We rent automation modules to factories that build assembly machines for short runs. The fleet lacks a compact guided pneumatic slide: a unit that pushes tooling straight out on shop air, keeps it square and draws it back. It will press, lift and place parts in any attitude, bolted to a frame or, through our adapters, to another module.

Hirers set these units up in a hurry, knock them and return them dirty. Our workshop must be able to change every seal with hand tools. Hirers must be able to shorten the travel without opening the pressurised part, and they add brackets of their own. The unit works indoors at 5 to 50 °C, in dry dust, on filtered air without oil. It has no electrical parts, but must accept our 4 mm round cylinder switches. We expect to order a 50.8 mm version later and want it to share nearly all its parts.

| Need | Target or limit |
|---|---|
| Travel | 25.4 mm |
| Push at 5.5 bar, before friction | 627 N |
| Air | 3 to 7 bar, 1/8 NPT |
| Payload at 5.5 bar | 29 kg, centre up to 50 mm ahead of the tool face |
| Speed | 200 mm/s, into its own end stops |
| Shift of the tool face under payload, slide level, play included | 0.25 mm at most |
| Room over the full travel | 325 x 185 x 65 mm |
| Mass | 6 kg at most |
| Machine mounting | 3/8 in screws on a 76.2 mm square |
| Fleet pattern, on the tool face and two fixed faces | four 5/16-18 threads on 76.2 x 38.1 mm; two 5/16 in dowels midway, 76.2 mm apart |
| Volume | 600 a year |
| Cost to make | $350 at most |

# The design

## What the push and the payload ask for

The push fixes the piston: 627 N / 0.55 MPa = 1,140 mm², a 38.1 mm bore, for which inch seals are stocked. I allow a tenth for friction, which leaves 564 N. With about 2.3 kg of moving parts, a vertical lift needs 31.3 kg x 9.81 = 307 N, so the payload rises with force in hand.

Two other cases size the structure. With the slide level and extended, 284 N hangs 50 mm ahead of the tool face. At the end of travel, 31.3 kg at 0.2 m/s brings 0.63 J, while 7 bar still pushes with 798 N and gravity may add 307 N.

## Guides outside the bolt square

Guides above the cylinder would give a narrow unit. But the cylinder's 43.8 mm ring groove and a 29.4 mm bushing recess already stack to 73 mm without any walls, against 65 mm of room. The guides therefore go beside the cylinder.

The mounting square puts 9.9 mm bolt holes 38.1 mm from the axis. Seen along the stroke, only 11 mm lies between a hole and the ring groove, too little for a guide, so the shafts go outside the bolts, 114.3 mm apart. That leaves 3.9 mm of metal between bolt hole and guide hole. The body comes out 165.1 mm wide and 55.9 mm high.

## Shafts sized by sag

The bushing centres are 139.7 mm apart. The tool face is 88.2 mm ahead of the front ones and the load 138.2 mm. For two 19.05 mm steel shafts (EI = 2.65 x 10⁹ N mm²), the overhang formula gives 0.11 mm at the tool face. The 0.06 mm of bushing play adds 0.03 + 75.5 x 0.06 / 165 = 0.06 mm. The total is about 0.16 mm. Shafts of 15.9 mm would bend twice as much and reach 0.28 mm, which fails the 0.25 mm limit.

Ball bushings would run with less friction, but they cost more and their tracks dent when a hired unit is dropped. I choose flanged PTFE composite bushings, which run dry. The front pair carries 284 x (138.2 + 139.7) / 139.7 = 565 N, or 0.6 MPa on each 19.05 x 25.4 mm bearing area.

## One set of parts for two strokes

A body cut to suit 25.4 mm of travel could be shorter, but the 50.8 mm version would then need its own body, rod and shafts. I keep the length at 165.1 mm, which also spreads the bushings, and fill the spare bore with a stop tube 55.8 mm long. A tube 25.4 mm shorter makes the longer version. The 266.7 mm shafts suit both: they stand 26.1 mm behind the body when extended here, and would still stand 0.7 mm behind it at 50.8 mm.

## A rod that only pushes and pulls

Screwing the rod rigidly to the tooling plate is cheapest. But under full load the plate's back moves about 0.1 mm, while the rod has only 0.05 mm of clearance in its bushing, so the rod would carry side load. Instead, a headed coupler on the rod floats in a T-slot, with 0.4 mm around the head and 0.1 mm at each end of it. The slot opens downward, so the plate drops over the head.

The plate is 30.5 mm thick because two clamp screws with 12.7 mm counterbores stand side by side across it, 15.9 mm apart. They close a slit on each shaft. Set screws would mark the shafts.

## Stopping 31 kg

Extension ends inside, where dirt and fingers cannot reach. A urethane pad on the piston, 6.35 mm thick, meets the stop tube on 516 mm². At an assumed modulus of 45 MPa its stiffness is 3.7 kN/mm. Setting ½kx² = 0.63 J + 1.1 kN x x gives 0.96 mm and 3.5 kN. About 2.7 kN of that passes through the coupler and piston screw. Tightened to 6 N m, the 1/4-28 screw holds about 4.7 kN, so the joint stays closed.

Retraction ends outside, at a clamp collar and 3.2 mm urethane bumper on each shaft. Moving the collars shortens the travel with the cylinder shut. The same sum gives 5.2 kN over both collars, or 2.6 kN each. The piston keeps 1 mm from the rear plug, more than the bumpers' 0.4 to 0.5 mm of squeeze.

## Caps that open with pliers

Tie rods would need room through the section, and threaded caps seize. Gland and rear plug each sit against a step, held by an internal retaining ring. Each cap's O-ring seals in a 39.3 mm bore. The air enters that wider bore too, so the piston cups pass its hole without being pressed against it. The ports lie beside the two switch slots, which stay open from end to end. The air way is 3.5 mm wide; at 200 mm/s air crosses it at 1,140 x 200 / 9.6 mm², about 24 m/s.

## A profile, a plate and turned bar

The cost limit decides the body. Milled from solid, it would need its channels and undercut switch slots cut in every piece. An aluminium 6061-T6 extrusion brings them ready made, and 600 bodies use about 100 m of it. The price is a die and a constant section. Mills then add bores, ports and holes. The cylinder is honed, hard anodised and polished for the seals; the guide holes are bored only at their ends.

The plate is milled from 6061 bar. Piston, gland, plug and tube are turned from 6061, with no casting tools to pay for. The rod is C45, ground and hard chromed. The coupler is 42CrMo4. Shafts are cut from hardened ground stock, and the urethane pads are die-cut from sheet.

Bought parts are the bushings, seals, wiper, collars, screws, rings, wear band and piston magnet. There are no electrical parts, cables or hoses. The hirer supplies fittings, valve and throttles.

## Building and reopening

The guide bushings are pressed in first. Rod, coupler, gland, tube, pad and piston are joined on the bench and enter the front as one greased cartridge. The plug closes the rear. The plate drops over the coupler, and the shafts go in from behind through bumpers and collars. The clamps are tightened retracted, where the bushings align the shafts best.

To reseal, the workshop loosens clamps and collars, draws the shafts back out of the plate, lifts the plate off and removes the two rings.

## Check against the brief

- Travel: met, 25.4 mm nominal.
- Push: met, 627 N.
- Air: 1/8 NPT met; leakage from 3 to 7 bar, and the life of the grease on air without oil, to be tested. At 3 bar the push only just balances a full vertical payload, and the pull, about 274 N, does not lift it.
- Payload: met by calculation at 5.5 bar, 564 N pushing and 502 N pulling against 307 N.
- Speed and stops: to be tested, also at 5 °C, where urethane is stiffer. By screw tension alone, each plate clamp should hold about 4.2 kN and each collar 3.6 kN, against 2.6 kN. Both collars must touch together: one alone would take about 4.1 kN and could slip, so the slide needs a gauge for setting both alike, which isn't drawn yet.
- Tool face shift: 0.16 mm calculated against 0.25 mm; to be tested, since give in the bushings is left out.
- Room: met, 292 x 165.1 x 56.5 mm against 325 x 185 x 65 mm.
- Mass: met by the drawn volumes: body 2.9, moving parts 2.3 and the rest 0.3 make 5.5 kg against 6 kg.
- Machine mounting: positions met, 9.9 mm holes on a 76.2 mm square. The channel floor is flat for only 12.6 mm, so the rim of a 14.3 mm screw head rides about 0.1 mm up the corner radii; tightening is to be tested once each hole has a spot face wider than the head, which the model lacks.
- Fleet pattern: met on tool face, underside and one side wall, each with four 5/16-18 threads on 76.2 x 38.1 mm and two dowel holes 76.2 mm apart.
- Switches, brackets, shorter travel and shared parts: met by the 4.3 mm slots, eight 5/16-18 threads in the channels, collars and stop tube. Whether the piston magnet trips the switches is to be tested. Resealing with hand tools is to be tried.
- Volume and cost: suited to 600 a year; not costed, so parts and labour must be priced against the $350 before release. The extrusion, plain bushings and bar-turned parts serve the cost.

Some weak spots stay open. The extended end is soft: the pad gives about 0.2 mm at 5.5 bar, and the coupler adds 0.2 mm of play. The buyer has yet to say whether pressing and placing allow that. The guide bushings have no wipers, so life in dust at 5 to 50 °C is to be tested, and wipers added if it proves short. Only about 1 mm of metal separates each port's corner from the bore, so drilling depth matters and the drawing must limit it.

The gap behind the plate can trap fingers, and the host machine must guard it before air is connected. Hirers also set the collars in that gap, where air or a sinking load could close it on a hand. So the top of the plate, which neither fixed mounting face hides, carries a warning to prop any raised load, then shut off and vent the air, and only then reach in. It is engraved 0.3 mm deep and filled with black enamel, because a stuck label could be knocked or washed off.

design.py (build123d, millimetres) builds the pieces and their assembly, and ends with product, the parts list, where each made piece names the folder of its shop programs. Its other words: bodies: what moves as one, the first standing still; joins: how the copies of a body hold; joints: a tree, each at 0 in the pose drawn; flexible: thin and springy; stops: copies that meet at the end of a range; order: each copy with the way it comes from, and how far; show: about six seconds of the product at work; stands: false if it is held, hung or bolted down; mounted: what a wall, door or bench holds; carries: the load of its use; yearly: how many are made in a year; spec: the ratings, loads, sizes and flows of such a product; drives: what moves each axis; tools: tool points with their payload.

FILE: design.py
"""Guided pneumatic thruster slide, 1.5 in bore and 1 in stroke, standing fully extended."""

import math
from collections import namedtuple

from build123d import *


INCH = 25.4
Thread = namedtuple("Thread", "name d pitch drill")
Tapped = namedtuple("Tapped", "thread depth drilled mouth")
Screw = namedtuple("Screw", "thread length head key")
UNC_8 = Thread("8-32 UNC", 4.17, INCH / 32, 3.45)
UNF_1_4 = Thread("1/4-28 UNF", 6.35, INCH / 28, 5.5)
UNC_5_16 = Thread("5/16-18 UNC", 7.94, INCH / 18, 6.6)
UNF_5_16 = Thread("5/16-24 UNF", 7.94, INCH / 24, 6.9)
NPT_1_8 = Thread("1/8-27 NPT", 10.29, INCH / 27, 8.6)
DRILL_POINT = 140
EDGE_BREAK = 0.3
LEAD_IN = 0.5
SEAL_LEAD = LEAD_IN / math.tan(math.radians(30))  # length of the 30 degree lead-in that a seal passes

# Axis
STROKE = 25.4
BORE = 38.1
AXIS_Z = 28.5
SHAFT_SPACING = 114.3
WORKING_BAR, MOST_BAR = 5.5, 7
PAYLOAD_KG = 29

# Body: the extruded section
BODY_L, BODY_W, BODY_H = 165.1, 165.1, 55.9
BODY_CHAMFER = 1.9
SHOULDER_Z = 52.7
LIP_W, LIP_R = 3.8, 2.5
CHANNEL_W, CHANNEL_Z, CHANNEL_R = 19, 45.7, 3.2
DIE_R = 0.4
SLOT_SPACING, SLOT_MOUTH = 12.7, 3.2
SLOT_D, SLOT_Z = 4.3, BODY_H - 2.3  # C-slot for 4 mm round cylinder switches
TRACK_W, TRACK_DEPTH = 6.4, 0.8

# Body: mounting holes
PATTERN = 76.2
HOLE_PITCH = 19.05
BOLT_D = 9.9
DOWEL_D, DOWEL_DRILL = 7.95, 7.7  # slip fit for 5/16 in dowels, ASME B18.8.2
DOWEL_DEPTH, DOWEL_DRILLED = 8, 9.5
MOUNT_HOLE = Tapped(UNC_5_16, 14, 18, 9.8)
BRACKET_X = (61.1, 75.4)
TRACK_HOLE_X = (27.1, 49.3)
SENSOR_HOLE = Tapped(UNC_8, 7, 9.5, 4.6)

# Body: ports and bores
PORT_X, PORT_Y = BODY_L / 2 - 12.7, -19.05
BORED_D = BORE + 0.05  # honed to Ra 0.2; hard anodised to 38.125, then polished to Ra 0.4 or finer
PORT = Tapped(NPT_1_8, 12, 13, 11)  # 1/8 NPT, ASME B1.20.1: the taper tap cuts to gauge at this depth; drawn without its taper
FEED_D, FEED_OFFSET, FEED_DEPTH = 3.5, 1.7, 11.5  # air way from the port's floor into the bore
FEED_X, FEED_Y = PORT_X - FEED_OFFSET, PORT_Y + FEED_OFFSET
SEAT_D, SEAT_DEPTH = 41.3, 7.6  # takes the flange of gland or plug, and ends short of the port
CAP_BORE, CAP_BORE_DEPTH = 39.3, 18.5  # the cap's O-ring seals here, and the cups pass the air way unpressed
RING_GROOVE_D, RING_GROOVE_W, RING_MARGIN = 43.8, 1.75, 3.8  # for a 1-5/8 in internal ring, ASME B18.27
GUIDE_BORE, GUIDE_BORE_DEPTH = 22.23, 26.5  # H7 seat of a 3/4 in wrapped bushing, spaced within 0.01
GUIDE_VOID = 20.5  # as extruded, clear of the shaft between the seats
RECESS_D, RECESS_DEPTH = 29.4, 1.6  # for the bushing's flange

# Guides and stops
SHAFT_D, SHAFT_L, SHAFT_CHAMFER = 19.05, 266.7, 0.8
BUSH_L, BUSH_FLANGE_D = 25.4, 28.6
BUSH_PLAY, BUSH_PRESS = 0.06, 0.06  # the play is that after pressing
BUMPER_D, BUMPER_HOLE, BUMPER_T = 31.75, 19.3, 3.2
COLLAR_D, COLLAR_W, COLLAR_SLIT, COLLAR_CHAMFER = 38.1, 12.7, 1, 0.6
COLLAR_SCREW = Screw(UNF_1_4, 15.9, 9.5, 4.76)
COLLAR_SCREW_R, COLLAR_SEAT, COLLAR_CBORE = 14, 6.4, 10.3
CLEAR_1_4 = 6.75

# Tooling plate
PLATE_INSET = 0.4  # the plate runs clear of what the side wall is bolted to
PLATE_T, PLATE_W, PLATE_H = 30.5, BODY_W - 2 * PLATE_INSET, BODY_H
PLATE_GAP = 45
PLATE_BORE = SHAFT_D + 0.01
SLIT_W = 0.8
SLIT_END_Y = (SHAFT_SPACING - SHAFT_D) / 2 - 3  # past the bore, so that the jaws close on the shaft
CLAMP_SCREW = Screw(UNC_5_16, 38.1, 11.9, 6.35)
CLAMP_PITCH, CLAMP_SPAN = 15.9, 147.2
CLAMP_CBORE, CLAMP_CBORE_DEPTH, CLAMP_CLEAR = 12.7, 8.2, 8.4
CLAMP_TAPPED = 49.5  # from the top face
TEE_NECK_W, TEE_LIP, TEE_W, TEE_L = 12.7, 7.7, 18.3, 9.9
TOOL_HOLE = Tapped(UNC_5_16, 16, PLATE_T, 9)
TARGET_Z, TARGET_PIN_D = -3.7, 2
TARGET_PIN_DEPTH = 3.2
WARNING = ("WARNING", "PROP RAISED LOAD", "SHUT OFF AND VENT AIR", "THEN REACH IN")
WARNING_SIZE, WARNING_PITCH, WARNING_DEPTH = 6, 6.5, 0.3  # engraved, and filled with black enamel after anodising

# Piston rod and coupler
ROD_D, ROD_GAP = 12.7, 4
ROD_PLAY = 0.05  # running clearance in the fitted bushing, taken off the rod
CHROME = 0.02  # polished to Ra 0.4 or finer for the seals
ROD_CHROMED_D = ROD_D - ROD_PLAY
ROD_GROUND_D = ROD_CHROMED_D - 2 * CHROME
FLATS_AF, FLATS_L = 11, 9.5  # for a 7/16 in spanner
FLATS_TURN = 8
ROD_FRONT_HOLE = Tapped(UNF_5_16, 15, 19, 8.3)
ROD_REAR_HOLE = Tapped(UNF_1_4, 13.5, 17, 7)
NECK_D = 9.5
COUPLER_PLAY = 0.1  # each side of the head, along the stroke
HEAD_D, HEAD_L = 17.5, TEE_L - 2 * COUPLER_PLAY  # round, so that it enters the slot however the rod is turned
KEY_AF, KEY_DEPTH, KEY_DRILL, KEY_DRILLED = 4.8, 4.5, 4.9, 6  # socket for a 3/16 in hexagon key, ASME B18.3
NECK_L = ROD_GAP + TEE_LIP + COUPLER_PLAY
STUD_L, STUD_RELIEF_D, STUD_RELIEF_W, STUD_CHAMFER = 12.7, 6.4, 2.5, 0.8

# Piston
PISTON_D, PISTON_LAND = 37.85, 2.5
PISTON_LIP_D = 30.5  # the cups are stretched over these end lands
CUP_ID, CUP_H, CUP_GROOVE_W = 25.4, 6.35, 7.14
MAGNET_ID, MAGNET_OD, MAGNET_W, MAGNET_GROOVE_W = 31, 37.4, 4.8, 5
BAND_ID, BAND_OD, BAND_W, BAND_GROOVE_W, BAND_GAP = 34.9, 38.05, 6.35, 6.6, 1.5
SOCKET_D, SOCKET_DEPTH = ROD_CHROMED_D + 0.05, 12.5
ROD_RING_ID, ROD_RING_CORD = 12.5, 1.5
SOCKET_GROOVE_D, SOCKET_GROOVE_W = 15.1, 2
PAD_D, PAD_HOLE, PAD_T = PISTON_LIP_D - 2 * LEAD_IN, 12.4, 6.35  # the piston's bumper, stretched onto the rod
PISTON_SCREW = Screw(UNF_1_4, 25.4, 9.5, 4.76)
PISTON_CBORE, PISTON_CBORE_DEPTH = 11, 11
CUP_FLOAT = (CUP_GROOVE_W - CUP_H) / 2
REAR_CUP_Z = PISTON_LAND
BAND_Z = REAR_CUP_Z + CUP_GROOVE_W + PISTON_LAND
MAGNET_Z = BAND_Z + BAND_GROOVE_W + PISTON_LAND
FRONT_CUP_Z = MAGNET_Z + MAGNET_GROOVE_W + PISTON_LAND
PISTON_L = FRONT_CUP_Z + CUP_GROOVE_W + PISTON_LAND
SOCKET_Z = PISTON_L - SOCKET_DEPTH
SOCKET_GROOVE_Z = SOCKET_Z + (SOCKET_DEPTH - SOCKET_GROOVE_W) / 2
PISTON_GROOVES = [(CUP_ID, REAR_CUP_Z, CUP_GROOVE_W), (BAND_ID, BAND_Z, BAND_GROOVE_W), (MAGNET_ID, MAGNET_Z, MAGNET_GROOVE_W), (CUP_ID, FRONT_CUP_Z, CUP_GROOVE_W)]

# Gland, rear plug and stroke spacer
FLANGE_D, FLANGE_T = SEAT_D - 0.2, SEAT_DEPTH - RING_MARGIN - RING_GROOVE_W
CAP_LAND_D, CAP_LAND_L = CAP_BORE - 0.1, 5  # centres the cap and carries its O-ring
CAP_RING_ID, CAP_RING_CORD, CAP_GROOVE_D, CAP_GROOVE_W = 36, 2, 36.1, 2.6
NOSE_D = 28  # air passes round it
PLUG_NOSE_L, PLUG_DISH_D, PLUG_DISH_DEPTH, END_CLEARANCE = 11, 20, 5, 1
GLAND_NOSE_L, SPIGOT_L, SPIGOT_PRESS = 12, 12.5, 0.05
BOSS_D, BOSS_L = 25.4, 5
ROD_CLEAR_D, ROD_SEAL_OD, ROD_SEAL_H, ROD_SEAL_GROOVE_W = 13, 19.05, 3.2, 4
WIPER_MOUTH_D, WIPER_MOUTH_L, WIPER_W, GLAND_LAND = 16.5, 1.2, 2.8, 2
ROD_BUSH_OD, ROD_BUSH_L = 15.88, 19.05
SPACER_D, SPACER_ID = 32, 14  # its end takes the full face of the piston's bumper
SPACER_SEAT_D, SPACER_SEAT_L = 23, SPIGOT_L + 1
VENT_D, VENT_Z = 4, 10  # lets air into the tube
CUP_SPREAD, WIPER_SQUEEZE = 0.14, 0.2  # a cup's free lips are wider than its groove by this share
RING_T, RING_BACK, RING_TIP, RING_LUG_D, RING_EYE_D, RING_OPEN = 1.57, 4.2, 2.1, 5.4, 2, 24
GLAND_FRONT = FLANGE_T + BOSS_L
GLAND_REAR = -GLAND_NOSE_L - SPIGOT_L
WIPER_Z = GLAND_FRONT - WIPER_MOUTH_L - WIPER_W
ROD_SEAL_Z = WIPER_Z - GLAND_LAND - ROD_SEAL_GROOVE_W
ROD_BUSH_Z = ROD_SEAL_Z - GLAND_LAND
CAP_GROOVE_Z = -(CAP_LAND_L + CAP_GROOVE_W) / 2

# Places along the stroke
FACE_X = BODY_L / 2
SEAT_X = FACE_X - SEAT_DEPTH
PLATE_X = FACE_X + PLATE_GAP
TOOL_X = PLATE_X + PLATE_T
SHAFT_X = TOOL_X - SHAFT_L
COLLAR_X = FACE_X + BUMPER_T + STROKE
PISTON_X = -SEAT_X + PLUG_NOSE_L + END_CLEARANCE + STROKE
SPACER_X = PISTON_X + PISTON_L + PAD_T
SPACER_L = SEAT_X - GLAND_NOSE_L - SPACER_X
ROD_X = PISTON_X + SOCKET_Z
ROD_L = PLATE_X - ROD_GAP - ROD_X

# Hole patterns of the body, each hole by the middle of its mouth
SIDES = (-1, 1)
SHAFT_Y = [side * SHAFT_SPACING / 2 for side in SIDES]
ROWS = [side * PATTERN / 2 for side in SIDES]
BOLT_HOLES = [(x, y, CHANNEL_Z) for y in ROWS for x in ROWS]
BRACKET_HOLES = [(x, y, CHANNEL_Z) for y in ROWS for x in sorted(side * x for side in SIDES for x in BRACKET_X)]
PORTS = [(side * PORT_X, PORT_Y, BODY_H) for side in SIDES]
FEEDS = [(side * FEED_X, FEED_Y, BODY_H - PORT.drilled) for side in SIDES]
BASE_BOLT_HOLES = [(x, y, 0) for x, y, z in BOLT_HOLES]
BASE_HOLES = [(side * HOLE_PITCH, y, 0) for y in ROWS for side in SIDES]
BASE_DOWELS = [(0, y, 0) for y in ROWS]
WALL_HOLES = [(x, -BODY_W / 2, AXIS_Z + side * HOLE_PITCH) for x in ROWS for side in SIDES]
WALL_DOWELS = [(x, -BODY_W / 2, AXIS_Z) for x in ROWS]
TRACK_HOLES = [(x, BODY_W / 2 - TRACK_DEPTH, AXIS_Z) for x in TRACK_HOLE_X]

# Hole patterns of the plate, from the middle of its back
TOOL_HOLES = [(PLATE_T, y / step, side * HOLE_PITCH / step) for step in (1, 2) for y in ROWS for side in SIDES]
TOOL_DOWELS = [(PLATE_T, y, 0) for y in ROWS]
PLATE_BORES = [(PLATE_T, y, 0) for y in SHAFT_Y]
CLAMP_X = [(PLATE_T + side * CLAMP_PITCH) / 2 for side in SIDES]
CLAMP_HOLES = [(x, side * CLAMP_SPAN / 2, PLATE_H / 2) for side in SIDES for x in CLAMP_X]
TARGET_HOLES = [(PLATE_T / 2, PLATE_W / 2, TARGET_Z)]
TARGET_PINS = [(x, PLATE_W / 2, TARGET_Z) for x in CLAMP_X]

UP, DOWN, FRONT, REAR, FAR, NEAR = (0, 0, 1), (0, 0, -1), (1, 0, 0), (-1, 0, 0), (0, 1, 0), (0, -1, 0)
ABOVE = (Align.CENTER, Align.CENTER, Align.MIN)
BELOW = (Align.CENTER, Align.CENTER, Align.MAX)


def point_length(d):
    """Length of the cone that a drill leaves."""
    return d / 2 / math.tan(math.radians(DRILL_POINT / 2))


def mouths(points, outward):
    """Places on a face, with z pointing out of the metal."""
    return [Plane(origin=point, z_dir=outward).location for point in points]


def half_section(corners):
    """Sketch of a round shape, from its (diameter, z) corners."""
    with BuildSketch(Plane.XZ) as section:
        with BuildLine():
            Polyline(*[(d / 2, z) for d, z in corners], close=True)
        make_face()
    return section.sketch


def hole_form(corners):
    """The room of a stepped hole, from its mouth at z = 0 downward."""
    floor = [(0, corners[-1][1])] if corners[-1][0] else []
    with BuildPart() as form:
        revolve(half_section([(0, 0), *corners, *floor]), Axis.Z)
    return form.part


def drilled_hole(d, depth):
    return hole_form([(d, 0), (d, -depth), (0, -depth - point_length(d))])


def blind_hole(d, depth, drill, drilled, mouth):
    """A countersunk hole, tapped or reamed to d over part of its drilled depth."""
    return hole_form([(mouth, 0), (d, (d - mouth) / 2), (d, -depth), (drill, -depth), (drill, -drilled), (0, -drilled - point_length(drill))])


def tapped_hole(hole):
    return blind_hole(hole.thread.d, hole.depth, hole.thread.drill, hole.drilled, hole.mouth)


def through_hole(d, length, edge):
    return hole_form([(d + 2 * edge, 0), (d, -edge), (d, edge - length), (d + 2 * edge, -length)])


def ring_section(inner, outer, z, width):
    return half_section([(inner, z), (outer, z), (outer, z + width), (inner, z + width)])


def body_outline():
    """Ridge, channels, shoulders and lips of the extrusion, in (y, z)."""
    wall, lip = BODY_W / 2, BODY_W / 2 - LIP_W
    inner, outer = (PATTERN - CHANNEL_W) / 2, (PATTERN + CHANNEL_W) / 2
    half = [
        (wall - BODY_CHAMFER, 0, 0),
        (wall, BODY_CHAMFER, 0),
        (wall, BODY_H - BODY_CHAMFER, 0),
        (wall - BODY_CHAMFER, BODY_H, 0),
        (lip, BODY_H, DIE_R),
        (lip, SHOULDER_Z, LIP_R),
        (outer, SHOULDER_Z, DIE_R),
        (outer, CHANNEL_Z, CHANNEL_R),
        (inner, CHANNEL_Z, CHANNEL_R),
        (inner, BODY_H, DIE_R),
    ]
    corners = half + [(-y, z, radius) for y, z, radius in reversed(half)]
    with BuildSketch() as outline:
        Polygon(*[(y, z) for y, z, radius in corners], align=None)
        for y, z, radius in corners:
            if radius:
                fillet(outline.vertices().sort_by_distance((y, z, 0))[0], radius)
    return outline.sketch


def body_section():
    """The outline with its two switch slots and the far wall's groove."""
    outline = body_outline()
    with BuildSketch() as section:
        add(outline)
        with Locations(*[(side * SLOT_SPACING / 2, SLOT_Z) for side in SIDES]):
            Circle(SLOT_D / 2, mode=Mode.SUBTRACT)
            Rectangle(SLOT_MOUTH, SLOT_D, align=(Align.CENTER, Align.MIN), mode=Mode.SUBTRACT)
        floor = TRACK_W / 2 - TRACK_DEPTH
        with Locations((BODY_W / 2, AXIS_Z)):
            Polygon((0, -TRACK_W / 2), (0, TRACK_W / 2), (-TRACK_DEPTH, floor), (-TRACK_DEPTH, -floor), align=None, mode=Mode.SUBTRACT)
    return section.sketch


def make_body():
    """Cylinder barrel and guide housing in one extrusion; the origin is the middle of the underside."""
    cylinder_end = hole_form([
        (SEAT_D + 2 * LEAD_IN, 0),
        (SEAT_D, -SEAL_LEAD),
        (SEAT_D, -RING_MARGIN),
        (RING_GROOVE_D, -RING_MARGIN),
        (RING_GROOVE_D, -RING_MARGIN - RING_GROOVE_W),
        (SEAT_D, -RING_MARGIN - RING_GROOVE_W),
        (SEAT_D, -SEAT_DEPTH),
        (CAP_BORE + 2 * LEAD_IN, -SEAT_DEPTH),
        (CAP_BORE, -SEAT_DEPTH - SEAL_LEAD),
        (CAP_BORE, -CAP_BORE_DEPTH),
        (BORED_D + 2 * LEAD_IN, -CAP_BORE_DEPTH),
        (BORED_D, -CAP_BORE_DEPTH - SEAL_LEAD),
    ])
    guide_end = hole_form([
        (RECESS_D, 0),
        (RECESS_D, -RECESS_DEPTH),
        (GUIDE_BORE + 2 * LEAD_IN, -RECESS_DEPTH),
        (GUIDE_BORE, -RECESS_DEPTH - SEAL_LEAD),
        (GUIDE_BORE, -GUIDE_BORE_DEPTH),
    ])
    dowel_hole = blind_hole(DOWEL_D, DOWEL_DEPTH, DOWEL_DRILL, DOWEL_DRILLED, DOWEL_D + 2 * EDGE_BREAK)
    with BuildPart() as body:
        extrude(Plane.YZ * body_section(), FACE_X, both=True)
        # Cylinder and guide bores
        with BuildSketch(Plane.YZ):
            with Locations((0, AXIS_Z)):
                Circle(BORED_D / 2)
                with GridLocations(SHAFT_SPACING, 0, 2, 1):
                    Circle(GUIDE_VOID / 2)
        extrude(amount=FACE_X, both=True, mode=Mode.SUBTRACT)
        for side in SIDES:
            with Locations(*mouths([(side * FACE_X, 0, AXIS_Z)], (side, 0, 0))):
                add(cylinder_end, mode=Mode.SUBTRACT)
            with Locations(*mouths([(side * FACE_X, y, AXIS_Z) for y in SHAFT_Y], (side, 0, 0))):
                add(guide_end, mode=Mode.SUBTRACT)
        # Air ports
        with Locations(*PORTS):
            add(tapped_hole(PORT), mode=Mode.SUBTRACT)
        with Locations(*FEEDS):
            Cylinder(FEED_D / 2, FEED_DEPTH, align=BELOW, mode=Mode.SUBTRACT)
        # Mounting holes
        with Locations(*BOLT_HOLES):
            add(through_hole(BOLT_D, CHANNEL_Z, EDGE_BREAK), mode=Mode.SUBTRACT)
        with Locations(*mouths(BRACKET_HOLES, UP), *mouths(BASE_HOLES, DOWN), *mouths(WALL_HOLES, NEAR)):
            add(tapped_hole(MOUNT_HOLE), mode=Mode.SUBTRACT)
        with Locations(*mouths(BASE_DOWELS, DOWN), *mouths(WALL_DOWELS, NEAR)):
            add(dowel_hole, mode=Mode.SUBTRACT)
        with Locations(*mouths(TRACK_HOLES, FAR)):
            add(tapped_hole(SENSOR_HOLE), mode=Mode.SUBTRACT)
    return body.part


def make_tooling_plate():
    """Clamps on both shafts and takes the coupler's head in a T-slot; the origin is the middle of its back."""
    thread = CLAMP_SCREW.thread
    clamp_hole = hole_form([
        (CLAMP_CBORE, 0),
        (CLAMP_CBORE, -CLAMP_CBORE_DEPTH),
        (CLAMP_CLEAR, -CLAMP_CBORE_DEPTH),
        (CLAMP_CLEAR, -PLATE_H / 2),
        (thread.d, -PLATE_H / 2),
        (thread.d, -CLAMP_TAPPED),
        (thread.drill, -CLAMP_TAPPED),
        (thread.drill, EDGE_BREAK - PLATE_H),
        (thread.drill + 2 * EDGE_BREAK, -PLATE_H),
    ])
    with BuildPart() as plate:
        Box(PLATE_T, PLATE_W, PLATE_H, align=(Align.MIN, Align.CENTER, Align.CENTER))
        chamfer(plate.edges().filter_by(Axis.X, reverse=True), EDGE_BREAK)
        # Shaft clamps
        with Locations(*mouths(PLATE_BORES, FRONT)):
            add(through_hole(PLATE_BORE, PLATE_T, LEAD_IN), mode=Mode.SUBTRACT)
        with Locations(*CLAMP_HOLES):
            add(clamp_hole, mode=Mode.SUBTRACT)
        with BuildSketch(Plane.YZ):
            with GridLocations(PLATE_W, 0, 2, 1):
                Rectangle(PLATE_W - 2 * SLIT_END_Y, SLIT_W)
        extrude(amount=PLATE_T, mode=Mode.SUBTRACT)
        # T-slot, open at the underside; its round end centres the plate on the coupler's head
        for start, width, length in ((0, TEE_NECK_W, TEE_LIP), (TEE_LIP, TEE_W, TEE_L)):
            with BuildSketch(Plane.YZ.offset(start)):
                SlotCenterPoint((0, -PLATE_H / 2), (0, 0), width)
            extrude(amount=length, mode=Mode.SUBTRACT)
        # Tool pattern
        with Locations(*mouths(TOOL_HOLES, FRONT)):
            add(tapped_hole(TOOL_HOLE), mode=Mode.SUBTRACT)
            add(through_hole(TOOL_HOLE.thread.drill, PLATE_T, LEAD_IN), mode=Mode.SUBTRACT)
        with Locations(*mouths(TOOL_DOWELS, FRONT)):
            add(through_hole(DOWEL_D, PLATE_T, EDGE_BREAK), mode=Mode.SUBTRACT)
        # Holes for a sensor target
        with Locations(*mouths(TARGET_HOLES, FAR)):
            add(tapped_hole(SENSOR_HOLE), mode=Mode.SUBTRACT)
        with Locations(*mouths(TARGET_PINS, FAR)):
            add(drilled_hole(TARGET_PIN_D, TARGET_PIN_DEPTH), mode=Mode.SUBTRACT)
        # Warning on the top, beside the gap, to be read from the front
        with BuildSketch(Plane(origin=(PLATE_T / 2, 0, PLATE_H / 2), x_dir=FAR, z_dir=UP)):
            for row, words in enumerate(WARNING):
                with Locations((0, ((len(WARNING) - 1) / 2 - row) * WARNING_PITCH)):
                    Text(words, WARNING_SIZE)
        extrude(amount=-WARNING_DEPTH, mode=Mode.SUBTRACT)
    return plate.part


def make_guide_shaft():
    with BuildPart() as shaft:
        Cylinder(SHAFT_D / 2, SHAFT_L, align=ABOVE)
        chamfer(shaft.edges().filter_by(GeomType.CIRCLE), SHAFT_CHAMFER)
    return shaft.part


def make_piston_rod():
    """Tapped at both ends; z runs from the piston's end, which is smooth for the gland's seals to pass, to the wrench flats."""
    tip = ROD_GROUND_D - 2 * LEAD_IN
    with BuildPart() as rod:
        revolve(half_section([(0, 0), (tip, 0), (ROD_GROUND_D, SEAL_LEAD), (ROD_GROUND_D, ROD_L - SEAL_LEAD), (tip, ROD_L), (0, ROD_L)]), Axis.Z)
        with Locations(*mouths([(0, 0, 0)], DOWN)):
            add(tapped_hole(ROD_REAR_HOLE), mode=Mode.SUBTRACT)
        with Locations((0, 0, ROD_L)):
            add(tapped_hole(ROD_FRONT_HOLE), mode=Mode.SUBTRACT)
            with GridLocations(FLATS_AF + ROD_D, 0, 2, 1):
                Box(ROD_D, ROD_D, FLATS_L, align=BELOW, mode=Mode.SUBTRACT)
    return rod.part


def make_rod_coupler():
    """Headed stud that floats in the plate's T-slot; z = 0 bears on the rod's end."""
    stud, top = ROD_FRONT_HOLE.thread.d, NECK_L + HEAD_L
    with BuildPart() as coupler:
        with Locations((0, 0, NECK_L)):
            Cylinder(HEAD_D / 2, HEAD_L, align=ABOVE)
        chamfer(coupler.edges().filter_by(GeomType.CIRCLE), LEAD_IN)
        Cylinder(NECK_D / 2, NECK_L, align=ABOVE)
        Cylinder(stud / 2, STUD_L, align=BELOW)
        chamfer(coupler.edges().filter_by(GeomType.CIRCLE).sort_by(Axis.Z)[0], STUD_CHAMFER)
        revolve(ring_section(STUD_RELIEF_D, stud, -STUD_RELIEF_W, STUD_RELIEF_W), Axis.Z, mode=Mode.SUBTRACT)
        with Locations((0, 0, top)):
            add(drilled_hole(KEY_DRILL, KEY_DRILLED), mode=Mode.SUBTRACT)
            Cone(KEY_DRILL / 2, KEY_DRILL / 2 + LEAD_IN, LEAD_IN, align=BELOW, mode=Mode.SUBTRACT)
        with BuildSketch(Plane.XY.offset(top)):
            RegularPolygon(KEY_AF / 2, 6, major_radius=False)
        extrude(amount=-KEY_DEPTH, mode=Mode.SUBTRACT)
    return coupler.part


def make_piston():
    """Grooved for two cups, the wear band, the magnet and the rod's O-ring; z runs from its rear face."""
    with BuildPart() as piston:
        Cylinder(PISTON_LIP_D / 2, PISTON_L, align=ABOVE)
        with Locations((0, 0, PISTON_LAND)):
            Cylinder(PISTON_D / 2, PISTON_L - 2 * PISTON_LAND, align=ABOVE)
        Cylinder(PISTON_CBORE / 2, PISTON_CBORE_DEPTH, align=ABOVE, mode=Mode.SUBTRACT)
        rims = piston.edges().filter_by(GeomType.CIRCLE).group_by(Axis.Z)
        chamfer(rims[0] + rims[-1], LEAD_IN)
        with Locations((0, 0, PISTON_L)):
            CounterBoreHole(CLEAR_1_4 / 2, SOCKET_D / 2, SOCKET_DEPTH)
            Cone(SOCKET_D / 2, SOCKET_D / 2 + LEAD_IN, SEAL_LEAD, align=BELOW, mode=Mode.SUBTRACT)
        revolve(ring_section(ROD_CHROMED_D, SOCKET_GROOVE_D, SOCKET_GROOVE_Z, SOCKET_GROOVE_W), Axis.Z, mode=Mode.SUBTRACT)
        for floor, z, width in PISTON_GROOVES:
            revolve(ring_section(floor, PISTON_D, z, width), Axis.Z, mode=Mode.SUBTRACT)
    return piston.part


def cap_flange():
    """The flange and the sealed land that gland and plug share; z = 0 lies on the step in the bore."""
    with BuildPart() as flange:
        Cylinder(FLANGE_D / 2, FLANGE_T, align=ABOVE)
        Cylinder(CAP_LAND_D / 2, CAP_LAND_L, align=BELOW)
        rims = flange.edges().filter_by(GeomType.CIRCLE).group_by(Axis.Z)
        chamfer(rims[0] + rims[-1], EDGE_BREAK)
        revolve(ring_section(CAP_GROOVE_D, FLANGE_D, CAP_GROOVE_Z, CAP_GROOVE_W), Axis.Z, mode=Mode.SUBTRACT)
    return flange.part


def make_gland():
    """Closes the front of the cylinder and holds the rod's bushing, seal and wiper."""
    spigot = SPACER_SEAT_D + SPIGOT_PRESS
    with BuildPart() as gland:
        add(cap_flange())
        Cylinder(BOSS_D / 2, GLAND_FRONT, align=ABOVE)
        Cylinder(NOSE_D / 2, GLAND_NOSE_L, align=BELOW)
        rims = gland.edges().filter_by(GeomType.CIRCLE).group_by(Axis.Z)
        chamfer(rims[0] + rims[-1], EDGE_BREAK)
        revolve(half_section([(0, GLAND_REAR), (spigot - 2 * LEAD_IN, GLAND_REAR), (spigot, GLAND_REAR + SEAL_LEAD), (spigot, 0), (0, 0)]), Axis.Z)
        with Locations((0, 0, GLAND_FRONT)):
            CounterBoreHole(ROD_CLEAR_D / 2, WIPER_MOUTH_D / 2, WIPER_MOUTH_L)
        with Locations(*mouths([(0, 0, GLAND_REAR)], DOWN)):
            add(hole_form([(ROD_BUSH_OD + 2 * LEAD_IN, 0), (ROD_BUSH_OD, -SEAL_LEAD), (ROD_BUSH_OD, GLAND_REAR - ROD_BUSH_Z)]), mode=Mode.SUBTRACT)
        for z, width in ((ROD_SEAL_Z, ROD_SEAL_GROOVE_W), (WIPER_Z, WIPER_W)):
            revolve(ring_section(ROD_D, ROD_SEAL_OD, z, width), Axis.Z, mode=Mode.SUBTRACT)
    return gland.part


def make_rear_plug():
    """Closes the rear of the cylinder; its nose keeps the cups in the bore if the collars are set too far forward."""
    with BuildPart() as plug:
        add(cap_flange())
        Cylinder(NOSE_D / 2, PLUG_NOSE_L, align=BELOW)
        chamfer(plug.edges().filter_by(GeomType.CIRCLE).group_by(Axis.Z)[0], EDGE_BREAK)
        with Locations((0, 0, -PLUG_NOSE_L)):
            Cylinder(PLUG_DISH_D / 2, PLUG_DISH_DEPTH, align=ABOVE, mode=Mode.SUBTRACT)
    return plug.part


def make_stroke_spacer():
    """Stop tube on the gland's spigot: its length sets the stroke."""
    with BuildPart() as spacer:
        revolve(ring_section(SPACER_ID, SPACER_D, 0, SPACER_L), Axis.Z)
        with Locations((0, 0, SPACER_L)):
            Hole(SPACER_SEAT_D / 2, SPACER_SEAT_L)
        rims = spacer.edges().filter_by(GeomType.CIRCLE).group_by(Axis.Z)
        chamfer(rims[0] + rims[-1], EDGE_BREAK)
        with Locations((0, 0, VENT_Z)):
            Cylinder(VENT_D / 2, BORE, rotation=(90, 0, 0), mode=Mode.SUBTRACT)
    return spacer.part


def washer(d, hole, thickness):
    with BuildPart() as disc:
        with BuildSketch():
            Circle(d / 2)
            Circle(hole / 2, mode=Mode.SUBTRACT)
        extrude(amount=thickness)
    return disc.part


def make_bumper():
    """Ends the retraction, one on each shaft."""
    return washer(BUMPER_D, BUMPER_HOLE, BUMPER_T)


def make_piston_bumper():
    """Ends the extension; full payload, speed and pressure squeeze it by about a sixth."""
    return washer(PAD_D, PAD_HOLE, PAD_T)


def make_stop_collar():
    """One-piece clamp collar about x, slit toward +y, with its screw along z."""
    with BuildPart() as collar:
        with BuildSketch(Plane.YZ):
            Circle(COLLAR_D / 2)
            Circle(SHAFT_D / 2, mode=Mode.SUBTRACT)
        extrude(amount=COLLAR_W / 2, both=True)
        chamfer(collar.edges().filter_by(GeomType.CIRCLE), COLLAR_CHAMFER)
        with Locations((0, COLLAR_SCREW_R, 0)):
            Box(COLLAR_W, SHAFT_D, COLLAR_SLIT, mode=Mode.SUBTRACT)
            Cylinder(CLEAR_1_4 / 2, COLLAR_D, align=ABOVE, mode=Mode.SUBTRACT)
            Cylinder(COLLAR_SCREW.thread.d / 2, COLLAR_D, align=BELOW, mode=Mode.SUBTRACT)
        with Locations((0, COLLAR_SCREW_R, COLLAR_SEAT)):
            Cylinder(COLLAR_CBORE / 2, COLLAR_D, align=ABOVE, mode=Mode.SUBTRACT)
    return collar.part


def make_cap_screw(size):
    """Socket head cap screw to ASME B18.3; z = 0 is under the head."""
    d = size.thread.d
    socket = d / 2
    with BuildPart() as screw:
        Cylinder(size.head / 2, d, align=ABOVE)
        Cylinder(d / 2, size.length, align=BELOW)
        rims = screw.edges().filter_by(GeomType.CIRCLE).sort_by(Axis.Z)
        chamfer([rims[0], rims[-1]], d / 10)
        with BuildSketch(Plane.XY.offset(d)):
            RegularPolygon(size.key / 2, 6, major_radius=False)
        extrude(amount=-socket, mode=Mode.SUBTRACT)
        with Locations((0, 0, d)):
            add(drilled_hole(size.key - EDGE_BREAK, socket), mode=Mode.SUBTRACT)
    return screw.part


def make_guide_bushing():
    """Flanged PTFE composite bushing; z = 0 is the flange's outer face."""
    with BuildPart() as bushing:
        Cylinder((GUIDE_BORE + BUSH_PRESS) / 2, BUSH_L, align=BELOW)
        Cylinder(BUSH_FLANGE_D / 2, RECESS_DEPTH, align=BELOW)
        Hole((SHAFT_D + BUSH_PLAY) / 2)
        rims = bushing.edges().filter_by(GeomType.CIRCLE).group_by(Axis.Z)
        chamfer([*rims[0], rims[-1].sort_by(SortBy.RADIUS)[0]], LEAD_IN)
    return bushing.part


def make_rod_bushing():
    """Its bore is drawn as fitted: sold at 12.76, it closes to the nominal size under its own press and the spacer's."""
    with BuildPart() as bushing:
        revolve(ring_section(ROD_D, ROD_BUSH_OD + BUSH_PRESS, -ROD_BUSH_L, ROD_BUSH_L), Axis.Z)
        chamfer(bushing.edges().filter_by(GeomType.CIRCLE), EDGE_BREAK)
    return bushing.part


def make_u_cup(inner, outer, height):
    """Lip seal with its heel on z = 0 and both lips flaring toward the pressure at +z."""
    lip, flare = (outer - inner) / 4, CUP_SPREAD * (outer - inner) / 2
    with BuildPart() as cup:
        revolve(half_section([(inner, 0), (outer - flare, 0), (outer - flare, height / 2), (outer + flare, height), (inner - flare, height), (inner, height / 2)]), Axis.Z)
        revolve(half_section([(inner + 1.5 * lip, height / 3), (outer - 1.5 * lip, height / 3), (outer + flare - lip, height), (inner - flare + lip, height)]), Axis.Z, mode=Mode.SUBTRACT)
    return cup.part


def make_rod_wiper():
    edge, tip = ROD_D - 2 * WIPER_SQUEEZE, WIPER_W + WIPER_MOUTH_L
    root = WIPER_MOUTH_D - 2 * EDGE_BREAK
    with BuildPart() as wiper:
        revolve(ring_section(ROD_CLEAR_D, ROD_SEAL_OD, 0, WIPER_W), Axis.Z)
        revolve(half_section([(ROD_CLEAR_D, WIPER_W), (root, WIPER_W), (ROD_D + 2 * LEAD_IN, tip), (edge, tip)]), Axis.Z)
    return wiper.part


def make_o_ring(inner, cord):
    with BuildPart() as ring:
        Torus((inner + cord) / 2, cord / 2)
    return ring.part


def make_magnet_ring():
    with BuildPart() as magnet:
        revolve(ring_section(MAGNET_ID, MAGNET_OD, 0, MAGNET_W), Axis.Z)
        Box(MAGNET_OD, BAND_GAP, MAGNET_W, align=(Align.MIN, Align.CENTER, Align.MIN), mode=Mode.SUBTRACT)
    return magnet.part


def make_wear_band():
    with BuildPart() as band:
        revolve(ring_section(BAND_ID, BAND_OD, 0, BAND_W), Axis.Z)
        Box(BAND_OD, BAND_GAP, BAND_W, align=(Align.MIN, Align.CENTER, Align.MIN), mode=Mode.SUBTRACT)
    return band.part


def make_retaining_ring():
    """Tapered internal ring as it sits in its groove, with two eyes for the pliers."""
    outer = RING_GROOVE_D / 2
    spread = outer * math.tan(math.radians(RING_OPEN))
    with BuildPart() as ring:
        with BuildSketch():
            Circle(outer)
            with Locations(((RING_BACK - RING_TIP) / 2, 0)):
                Circle(outer - (RING_BACK + RING_TIP) / 2, mode=Mode.SUBTRACT)
            Polygon((0, 0), (outer, -spread), (outer, spread), align=None, mode=Mode.SUBTRACT)
            with PolarLocations(outer - RING_LUG_D / 2 - EDGE_BREAK, 2, -RING_OPEN, 2 * RING_OPEN, endpoint=True):
                Circle(RING_LUG_D / 2)
                Circle(RING_EYE_D / 2, mode=Mode.SUBTRACT)
        extrude(amount=RING_T)
    return ring.part


def on_axis(x, y=0, way=1, turn=0):
    """Places a round piece parallel to the stroke, its z toward the plate (1) or the rear (-1)."""
    return Location((x, y, AXIS_Z), (0, 90 * way, turn))

if __name__ == "__main__":
    shaft, bushing, bumper, collar = make_guide_shaft(), make_guide_bushing(), make_bumper(), make_stop_collar()
    cup, cap_ring, retaining_ring = make_u_cup(CUP_ID, BORE, CUP_H), make_o_ring(CAP_RING_ID, CAP_RING_CORD), make_retaining_ring()
    clamp_screw, collar_screw = make_cap_screw(CLAMP_SCREW), make_cap_screw(COLLAR_SCREW)
    collar_places = [Location((COLLAR_X + COLLAR_W / 2, y, AXIS_Z), (0, 0, turn)) for y, turn in zip(SHAFT_Y, (180, 0))]
    assembly = Compound(children=[
        Location((0, 0, 0)) * make_body(),  # Body-1
        *[on_axis(side * FACE_X, y, side) * bushing for side in SIDES for y in SHAFT_Y],  # Guide bushing
        on_axis(SEAT_X) * make_gland(),  # Gland-1
        on_axis(SEAT_X + ROD_BUSH_Z) * make_rod_bushing(),  # Rod bushing-1
        on_axis(SEAT_X + ROD_SEAL_Z + ROD_SEAL_GROOVE_W, way=-1) * make_u_cup(ROD_D, ROD_SEAL_OD, ROD_SEAL_H),  # Rod seal-1
        on_axis(SEAT_X + WIPER_Z) * make_rod_wiper(),  # Rod wiper-1
        on_axis(SPACER_X) * make_stroke_spacer(),  # Stroke spacer-1
        on_axis(-SEAT_X, way=-1) * make_rear_plug(),  # Rear plug-1
        *[on_axis(side * (SEAT_X - CAP_LAND_L / 2)) * cap_ring for side in SIDES],  # Cap O-ring
        *[on_axis(side * (SEAT_X + FLANGE_T), way=side) * retaining_ring for side in SIDES],  # Retaining ring
        on_axis(PISTON_X) * make_piston(),  # Piston-1
        on_axis(PISTON_X + REAR_CUP_Z + CUP_GROOVE_W - CUP_FLOAT, way=-1) * cup,  # Piston seal-1
        on_axis(PISTON_X + FRONT_CUP_Z + CUP_FLOAT) * cup,  # Piston seal-2
        on_axis(PISTON_X + BAND_Z) * make_wear_band(),  # Wear band-1
        on_axis(PISTON_X + MAGNET_Z) * make_magnet_ring(),  # Magnet ring-1
        on_axis(PISTON_X + PISTON_CBORE_DEPTH, way=-1) * make_cap_screw(PISTON_SCREW),  # Piston screw-1
        on_axis(ROD_X, turn=FLATS_TURN) * make_piston_rod(),  # Piston rod-1
        on_axis(PISTON_X + SOCKET_GROOVE_Z + SOCKET_GROOVE_W / 2) * make_o_ring(ROD_RING_ID, ROD_RING_CORD),  # Rod O-ring-1
        on_axis(ROD_X + ROD_L) * make_rod_coupler(),  # Rod coupler-1
        Location((PLATE_X, 0, AXIS_Z)) * make_tooling_plate(),  # Tooling plate-1
        *[Location((PLATE_X + x, y, AXIS_Z + z - CLAMP_CBORE_DEPTH)) * clamp_screw for x, y, z in CLAMP_HOLES],  # Clamp screw
        *[on_axis(SHAFT_X, y) * shaft for y in SHAFT_Y],  # Guide shaft
        on_axis(FACE_X, SHAFT_Y[0]) * bumper,  # Bumper-1
        on_axis(COLLAR_X - BUMPER_T, SHAFT_Y[1]) * bumper,  # Bumper-2
        on_axis(PISTON_X + PISTON_L) * make_piston_bumper(),  # Piston bumper-1
        *[place * collar for place in collar_places],  # Stop collar
        *[place * Location((0, COLLAR_SCREW_R, COLLAR_SEAT)) * collar_screw for place in collar_places],  # Collar screw
    ])


def thread_along_z(thread, male, start, end, y=0):
    return {"male": male, "d": thread.d, "pitch": round(thread.pitch, 3), "from": [0, y, start], "to": [0, y, end]}


def bought_screw(size, length):
    return {"bought": f"socket head cap screw {size.thread.name} x {length} in, ASME B18.3", "material": "alloy steel 42CrMo4", "finish": "blackened steel", "threads": [thread_along_z(size.thread, True, 0, -size.length)]}


def copies(name, count):
    return [f"{name}-{number}" for number in range(1, count + 1)]


def put(names, way, travel, **more):
    return {"put": [names] if isinstance(names, str) else names, "from": way, "travel": travel, **more}


def thrust(bar):
    return round(bar / 10 * math.pi / 4 * BORE**2)


ALUMINIUM = "aluminium 6061-T6"
NITRILE = {"material": "rubber NBR", "finish": "black rubber"}
URETHANE = {"material": "rubber", "finish": "#b3a24a plastic"}  # cast urethane sheet, 90 Shore A

product = {
    "name": "Guided pneumatic thruster slide, 38.1 mm bore, 25.4 mm stroke",
    "yearly": 600,
    "pieces": {
        "Body": {"folder": "body", "material": ALUMINIUM, "finish": "#b4b8a6 anodised aluminium"},
        "Tooling plate": {"folder": "tooling_plate", "material": ALUMINIUM, "finish": "#c6c9c4 anodised aluminium"},
        "Guide shaft": {"folder": "guide_shaft", "material": "hardened shaft steel", "finish": "polished steel"},
        "Piston rod": {"folder": "piston_rod", "material": "steel C45", "finish": "chrome", "threads": [thread_along_z(ROD_FRONT_HOLE.thread, False, ROD_L, ROD_L - ROD_FRONT_HOLE.depth), thread_along_z(ROD_REAR_HOLE.thread, False, 0, ROD_REAR_HOLE.depth)]},
        "Rod coupler": {"folder": "rod_coupler", "material": "alloy steel 42CrMo4", "finish": "zinc steel", "threads": [thread_along_z(ROD_FRONT_HOLE.thread, True, -STUD_RELIEF_W, -STUD_L)]},
        "Piston": {"folder": "piston", "material": ALUMINIUM, "finish": "aluminium"},
        "Gland": {"folder": "gland", "material": ALUMINIUM, "finish": "aluminium"},
        "Rear plug": {"folder": "rear_plug", "material": ALUMINIUM, "finish": "aluminium"},
        "Stroke spacer": {"folder": "stroke_spacer", "material": ALUMINIUM, "finish": "aluminium"},
        "Bumper": {"folder": "bumper", **URETHANE},
        "Piston bumper": {"folder": "piston_bumper", **URETHANE},
        "Stop collar": {"bought": "one-piece clamp collar 3/4 x 1-1/2 x 1/2 in", "material": "steel C45", "finish": "blackened steel", "threads": [thread_along_z(COLLAR_SCREW.thread, False, -COLLAR_SLIT / 2, -math.sqrt(COLLAR_D**2 / 4 - COLLAR_SCREW_R**2), COLLAR_SCREW_R)]},
        "Collar screw": bought_screw(COLLAR_SCREW, "5/8"),
        "Clamp screw": bought_screw(CLAMP_SCREW, "1-1/2"),
        "Piston screw": bought_screw(PISTON_SCREW, "1"),
        "Guide bushing": {"bought": "flanged PTFE composite plain bushing 3/4 x 7/8 x 1 in, bronze-backed", "material": "phosphor bronze", "finish": "dark grey plastic"},
        "Rod bushing": {"bought": "oil-filled sintered bronze bushing 1/2 x 5/8 x 3/4 in", "material": "sintered bronze", "finish": "bronze"},
        "Piston seal": {"bought": "U-cup lip seal 1 x 1-1/2 x 1/4 in, NBR 80 Shore A", **NITRILE},
        "Rod seal": {"bought": "U-cup lip seal 1/2 x 3/4 x 1/8 in, NBR 80 Shore A", **NITRILE},
        "Rod wiper": {"bought": "snap-in rod wiper 1/2 x 3/4 in, NBR", **NITRILE},
        "Cap O-ring": {"bought": f"ORING {CAP_RING_ID}x{CAP_RING_CORD}", **NITRILE},
        "Rod O-ring": {"bought": f"ORING {ROD_RING_ID}x{ROD_RING_CORD}", **NITRILE},
        "Magnet ring": {"bought": "split nitrile-bonded ferrite piston magnet for a 1-1/2 in bore", "material": "rubber NBR", "finish": "#4a3b32 rubber", "grams": 6},  # the rubber is filled with ferrite
        "Wear band": {"bought": "split wear band 1-1/2 x 1/4 x 1/16 in, filled PTFE", "material": "PTFE", "finish": "#7a5c3e plastic", "flexible": True},
        "Retaining ring": {"bought": "internal retaining ring (circlip) for a 1-5/8 in bore, ASME B18.27", "material": "spring steel", "finish": "blackened steel", "flexible": True},
    },
    # Rod and piston float in the T-slot by the coupler's play, and are listed with the carriage
    "bodies": {
        "frame": ["Body-1"],
        "carriage": [
            "Tooling plate-1", *copies("Clamp screw", 4), *copies("Guide shaft", 2), *copies("Stop collar", 2), *copies("Collar screw", 2), "Bumper-2", "Piston bumper-1",
            "Rod coupler-1", "Piston rod-1", "Rod O-ring-1", "Piston-1", "Piston screw-1", *copies("Piston seal", 2), "Wear band-1", "Magnet ring-1",
        ],
    },
    # Tightening: clamp screws 14 N m, collar screws 19, piston screw 6, coupler 8.
    "joins": [
        *[[bushing, "Body-1", "press"] for bushing in copies("Guide bushing", 4)],
        ["Rod bushing-1", "Gland-1", "press"],
        ["Stroke spacer-1", "Gland-1", "press"],
        *[["Tooling plate-1", shaft, "clamp"] for shaft in copies("Guide shaft", 2)],
        *[[collar, shaft, "clamp"] for collar, shaft in zip(copies("Stop collar", 2), copies("Guide shaft", 2))],
    ],
    "joints": [{"name": "stroke", "type": "slide", "on": "frame", "moves": "carriage", "at": [0, 0, AXIS_Z], "axis": FRONT, "range": [-STROKE, 0]}],
    "stops": [
        {"joint": "stroke", "at": 0, "between": ["Piston bumper-1", "Stroke spacer-1"]},
        {"joint": "stroke", "at": -STROKE, "between": ["Stop collar-1", "Bumper-1"]},
        {"joint": "stroke", "at": -STROKE, "between": ["Bumper-2", "Body-1"]},
    ],
    # Supply: air at 3 to 7 bar from the host machine's 5/2 valve; the rear port extends, the front port retracts.
    # The slide is sold without fittings, switches or cables, and has no electric part; the host guards the gap behind the plate.
    # Rated and peak are the push; the pull is a ninth less, by the rod's area
    "drives": [{"joint": "stroke", "by": ["Body-1", "Piston-1"], "rated": thrust(WORKING_BAR), "peak": thrust(MOST_BAR), "speed": 200, "brake": False}],
    "tools": [{"on": "Tooling plate-1", "at": [TOOL_X, 0, AXIS_Z], "payload_kg": PAYLOAD_KG}],
    # Cylinder, rod, cups, wiper and O-rings are coated with NLGI 1 lithium grease for nitrile before they go together; the guide bushings run dry.
    "order": [
        {"put": ["Body-1"]},
        put(["Guide bushing-1", "Guide bushing-2"], REAR, 30),
        put(["Guide bushing-3", "Guide bushing-4"], FRONT, 30),
        {"group": "gland", "steps": [
            {"put": ["Gland-1"]},
            put("Rod bushing-1", REAR, 25),
            put("Rod seal-1", FRONT, 15),
            put("Rod wiper-1", FRONT, 10),
            put("Cap O-ring-2", REAR, 30),
            put("Stroke spacer-1", REAR, 20),
        ]},
        {"group": "piston", "steps": [
            {"put": ["Piston-1"]},
            put("Rod O-ring-1", FRONT, 10),
            put("Magnet ring-1", REAR, 30),
            put("Wear band-1", REAR, 25),
            put("Piston seal-1", REAR, 15),
            put("Piston seal-2", FRONT, 15),
        ]},
        # The rod is held by its flats while a straight key drives coupler and piston screw; no lip passes the flats.
        {"group": "cartridge", "steps": [
            {"put": ["Piston rod-1"]},
            put("Rod coupler-1", FRONT, 20),
            put("@gland", REAR, 100),
            put("Piston bumper-1", REAR, 25),
            put("@piston", REAR, 20),
            put("Piston screw-1", REAR, 40),
        ]},
        put("@cartridge", FRONT, 130),
        put("Retaining ring-2", FRONT, 75),
        {"group": "plug", "steps": [{"put": ["Rear plug-1"]}, put("Cap O-ring-1", FRONT, 15)]},
        put("@plug", REAR, 25),
        put("Retaining ring-1", REAR, 10),
        put("Tooling plate-1", UP, 45),  # lowered over the coupler's head, on which it hangs
        # Each shaft, led by its bushings, picks up its bumper and collar in the gap; the plate is then held level and the shaft pushed in flush.
        put("Bumper-1", UP, 50),
        put("Stop collar-1", UP, 50),
        put("Guide shaft-1", REAR, 250),
        put("Bumper-2", UP, 50),
        put("Stop collar-2", UP, 50),
        put("Guide shaft-2", REAR, 250),
        put(copies("Clamp screw", 4), UP, 50),  # tightened retracted, where the bushings align the shafts
        put(copies("Collar screw", 2), UP, 30),
    ],
    "show": [
        {"move": {"stroke": -STROKE}, "seconds": 1},
        {"move": {"stroke": 0}, "seconds": 1},
        *[{"move": {"stroke": end}, "seconds": 0.5} for end in 2 * (-STROKE, -STROKE, 0, 0)],
    ],
    "stands": False,
    "mounted": ["Body-1"],
    "carries": [{"on": ["Tooling plate-1"], "newtons": round(9.81 * PAYLOAD_KG)}],
    "spec": {
        "size": [TOOL_X - SHAFT_X, BODY_W, AXIS_Z + PLATE_H / 2],
        "grams": 5400,
        "mates": [["Body-1", "1/8 NPT"]],
        "work": [{"drive": "stroke", "by": "fluid", "out": "stroke", "travel": STROKE, "newtons": round(0.9 * thrust(WORKING_BAR)), "rated": thrust(WORKING_BAR)}],  # a tenth goes in friction
        "loads": [{"joint": "stroke", "newtons": thrust(MOST_BAR)}, {"in": "Body-1", "bar": MOST_BAR}],
        # Each way runs from a port to its closed chamber, and exhausts by the same port
        "flows": [
            {"of": "air", "bar": MOST_BAR, "in": [-PORT_X, PORT_Y, BODY_H - 2], "out": [PISTON_X - 3, 0, AXIS_Z], "bore": 3},
            {"of": "air", "bar": MOST_BAR, "in": [PORT_X, PORT_Y, BODY_H - 2], "out": [SPACER_X + 3, 0, AXIS_Z + (BORE + SPACER_D) / 4], "bore": 3},
        ],
    },
}
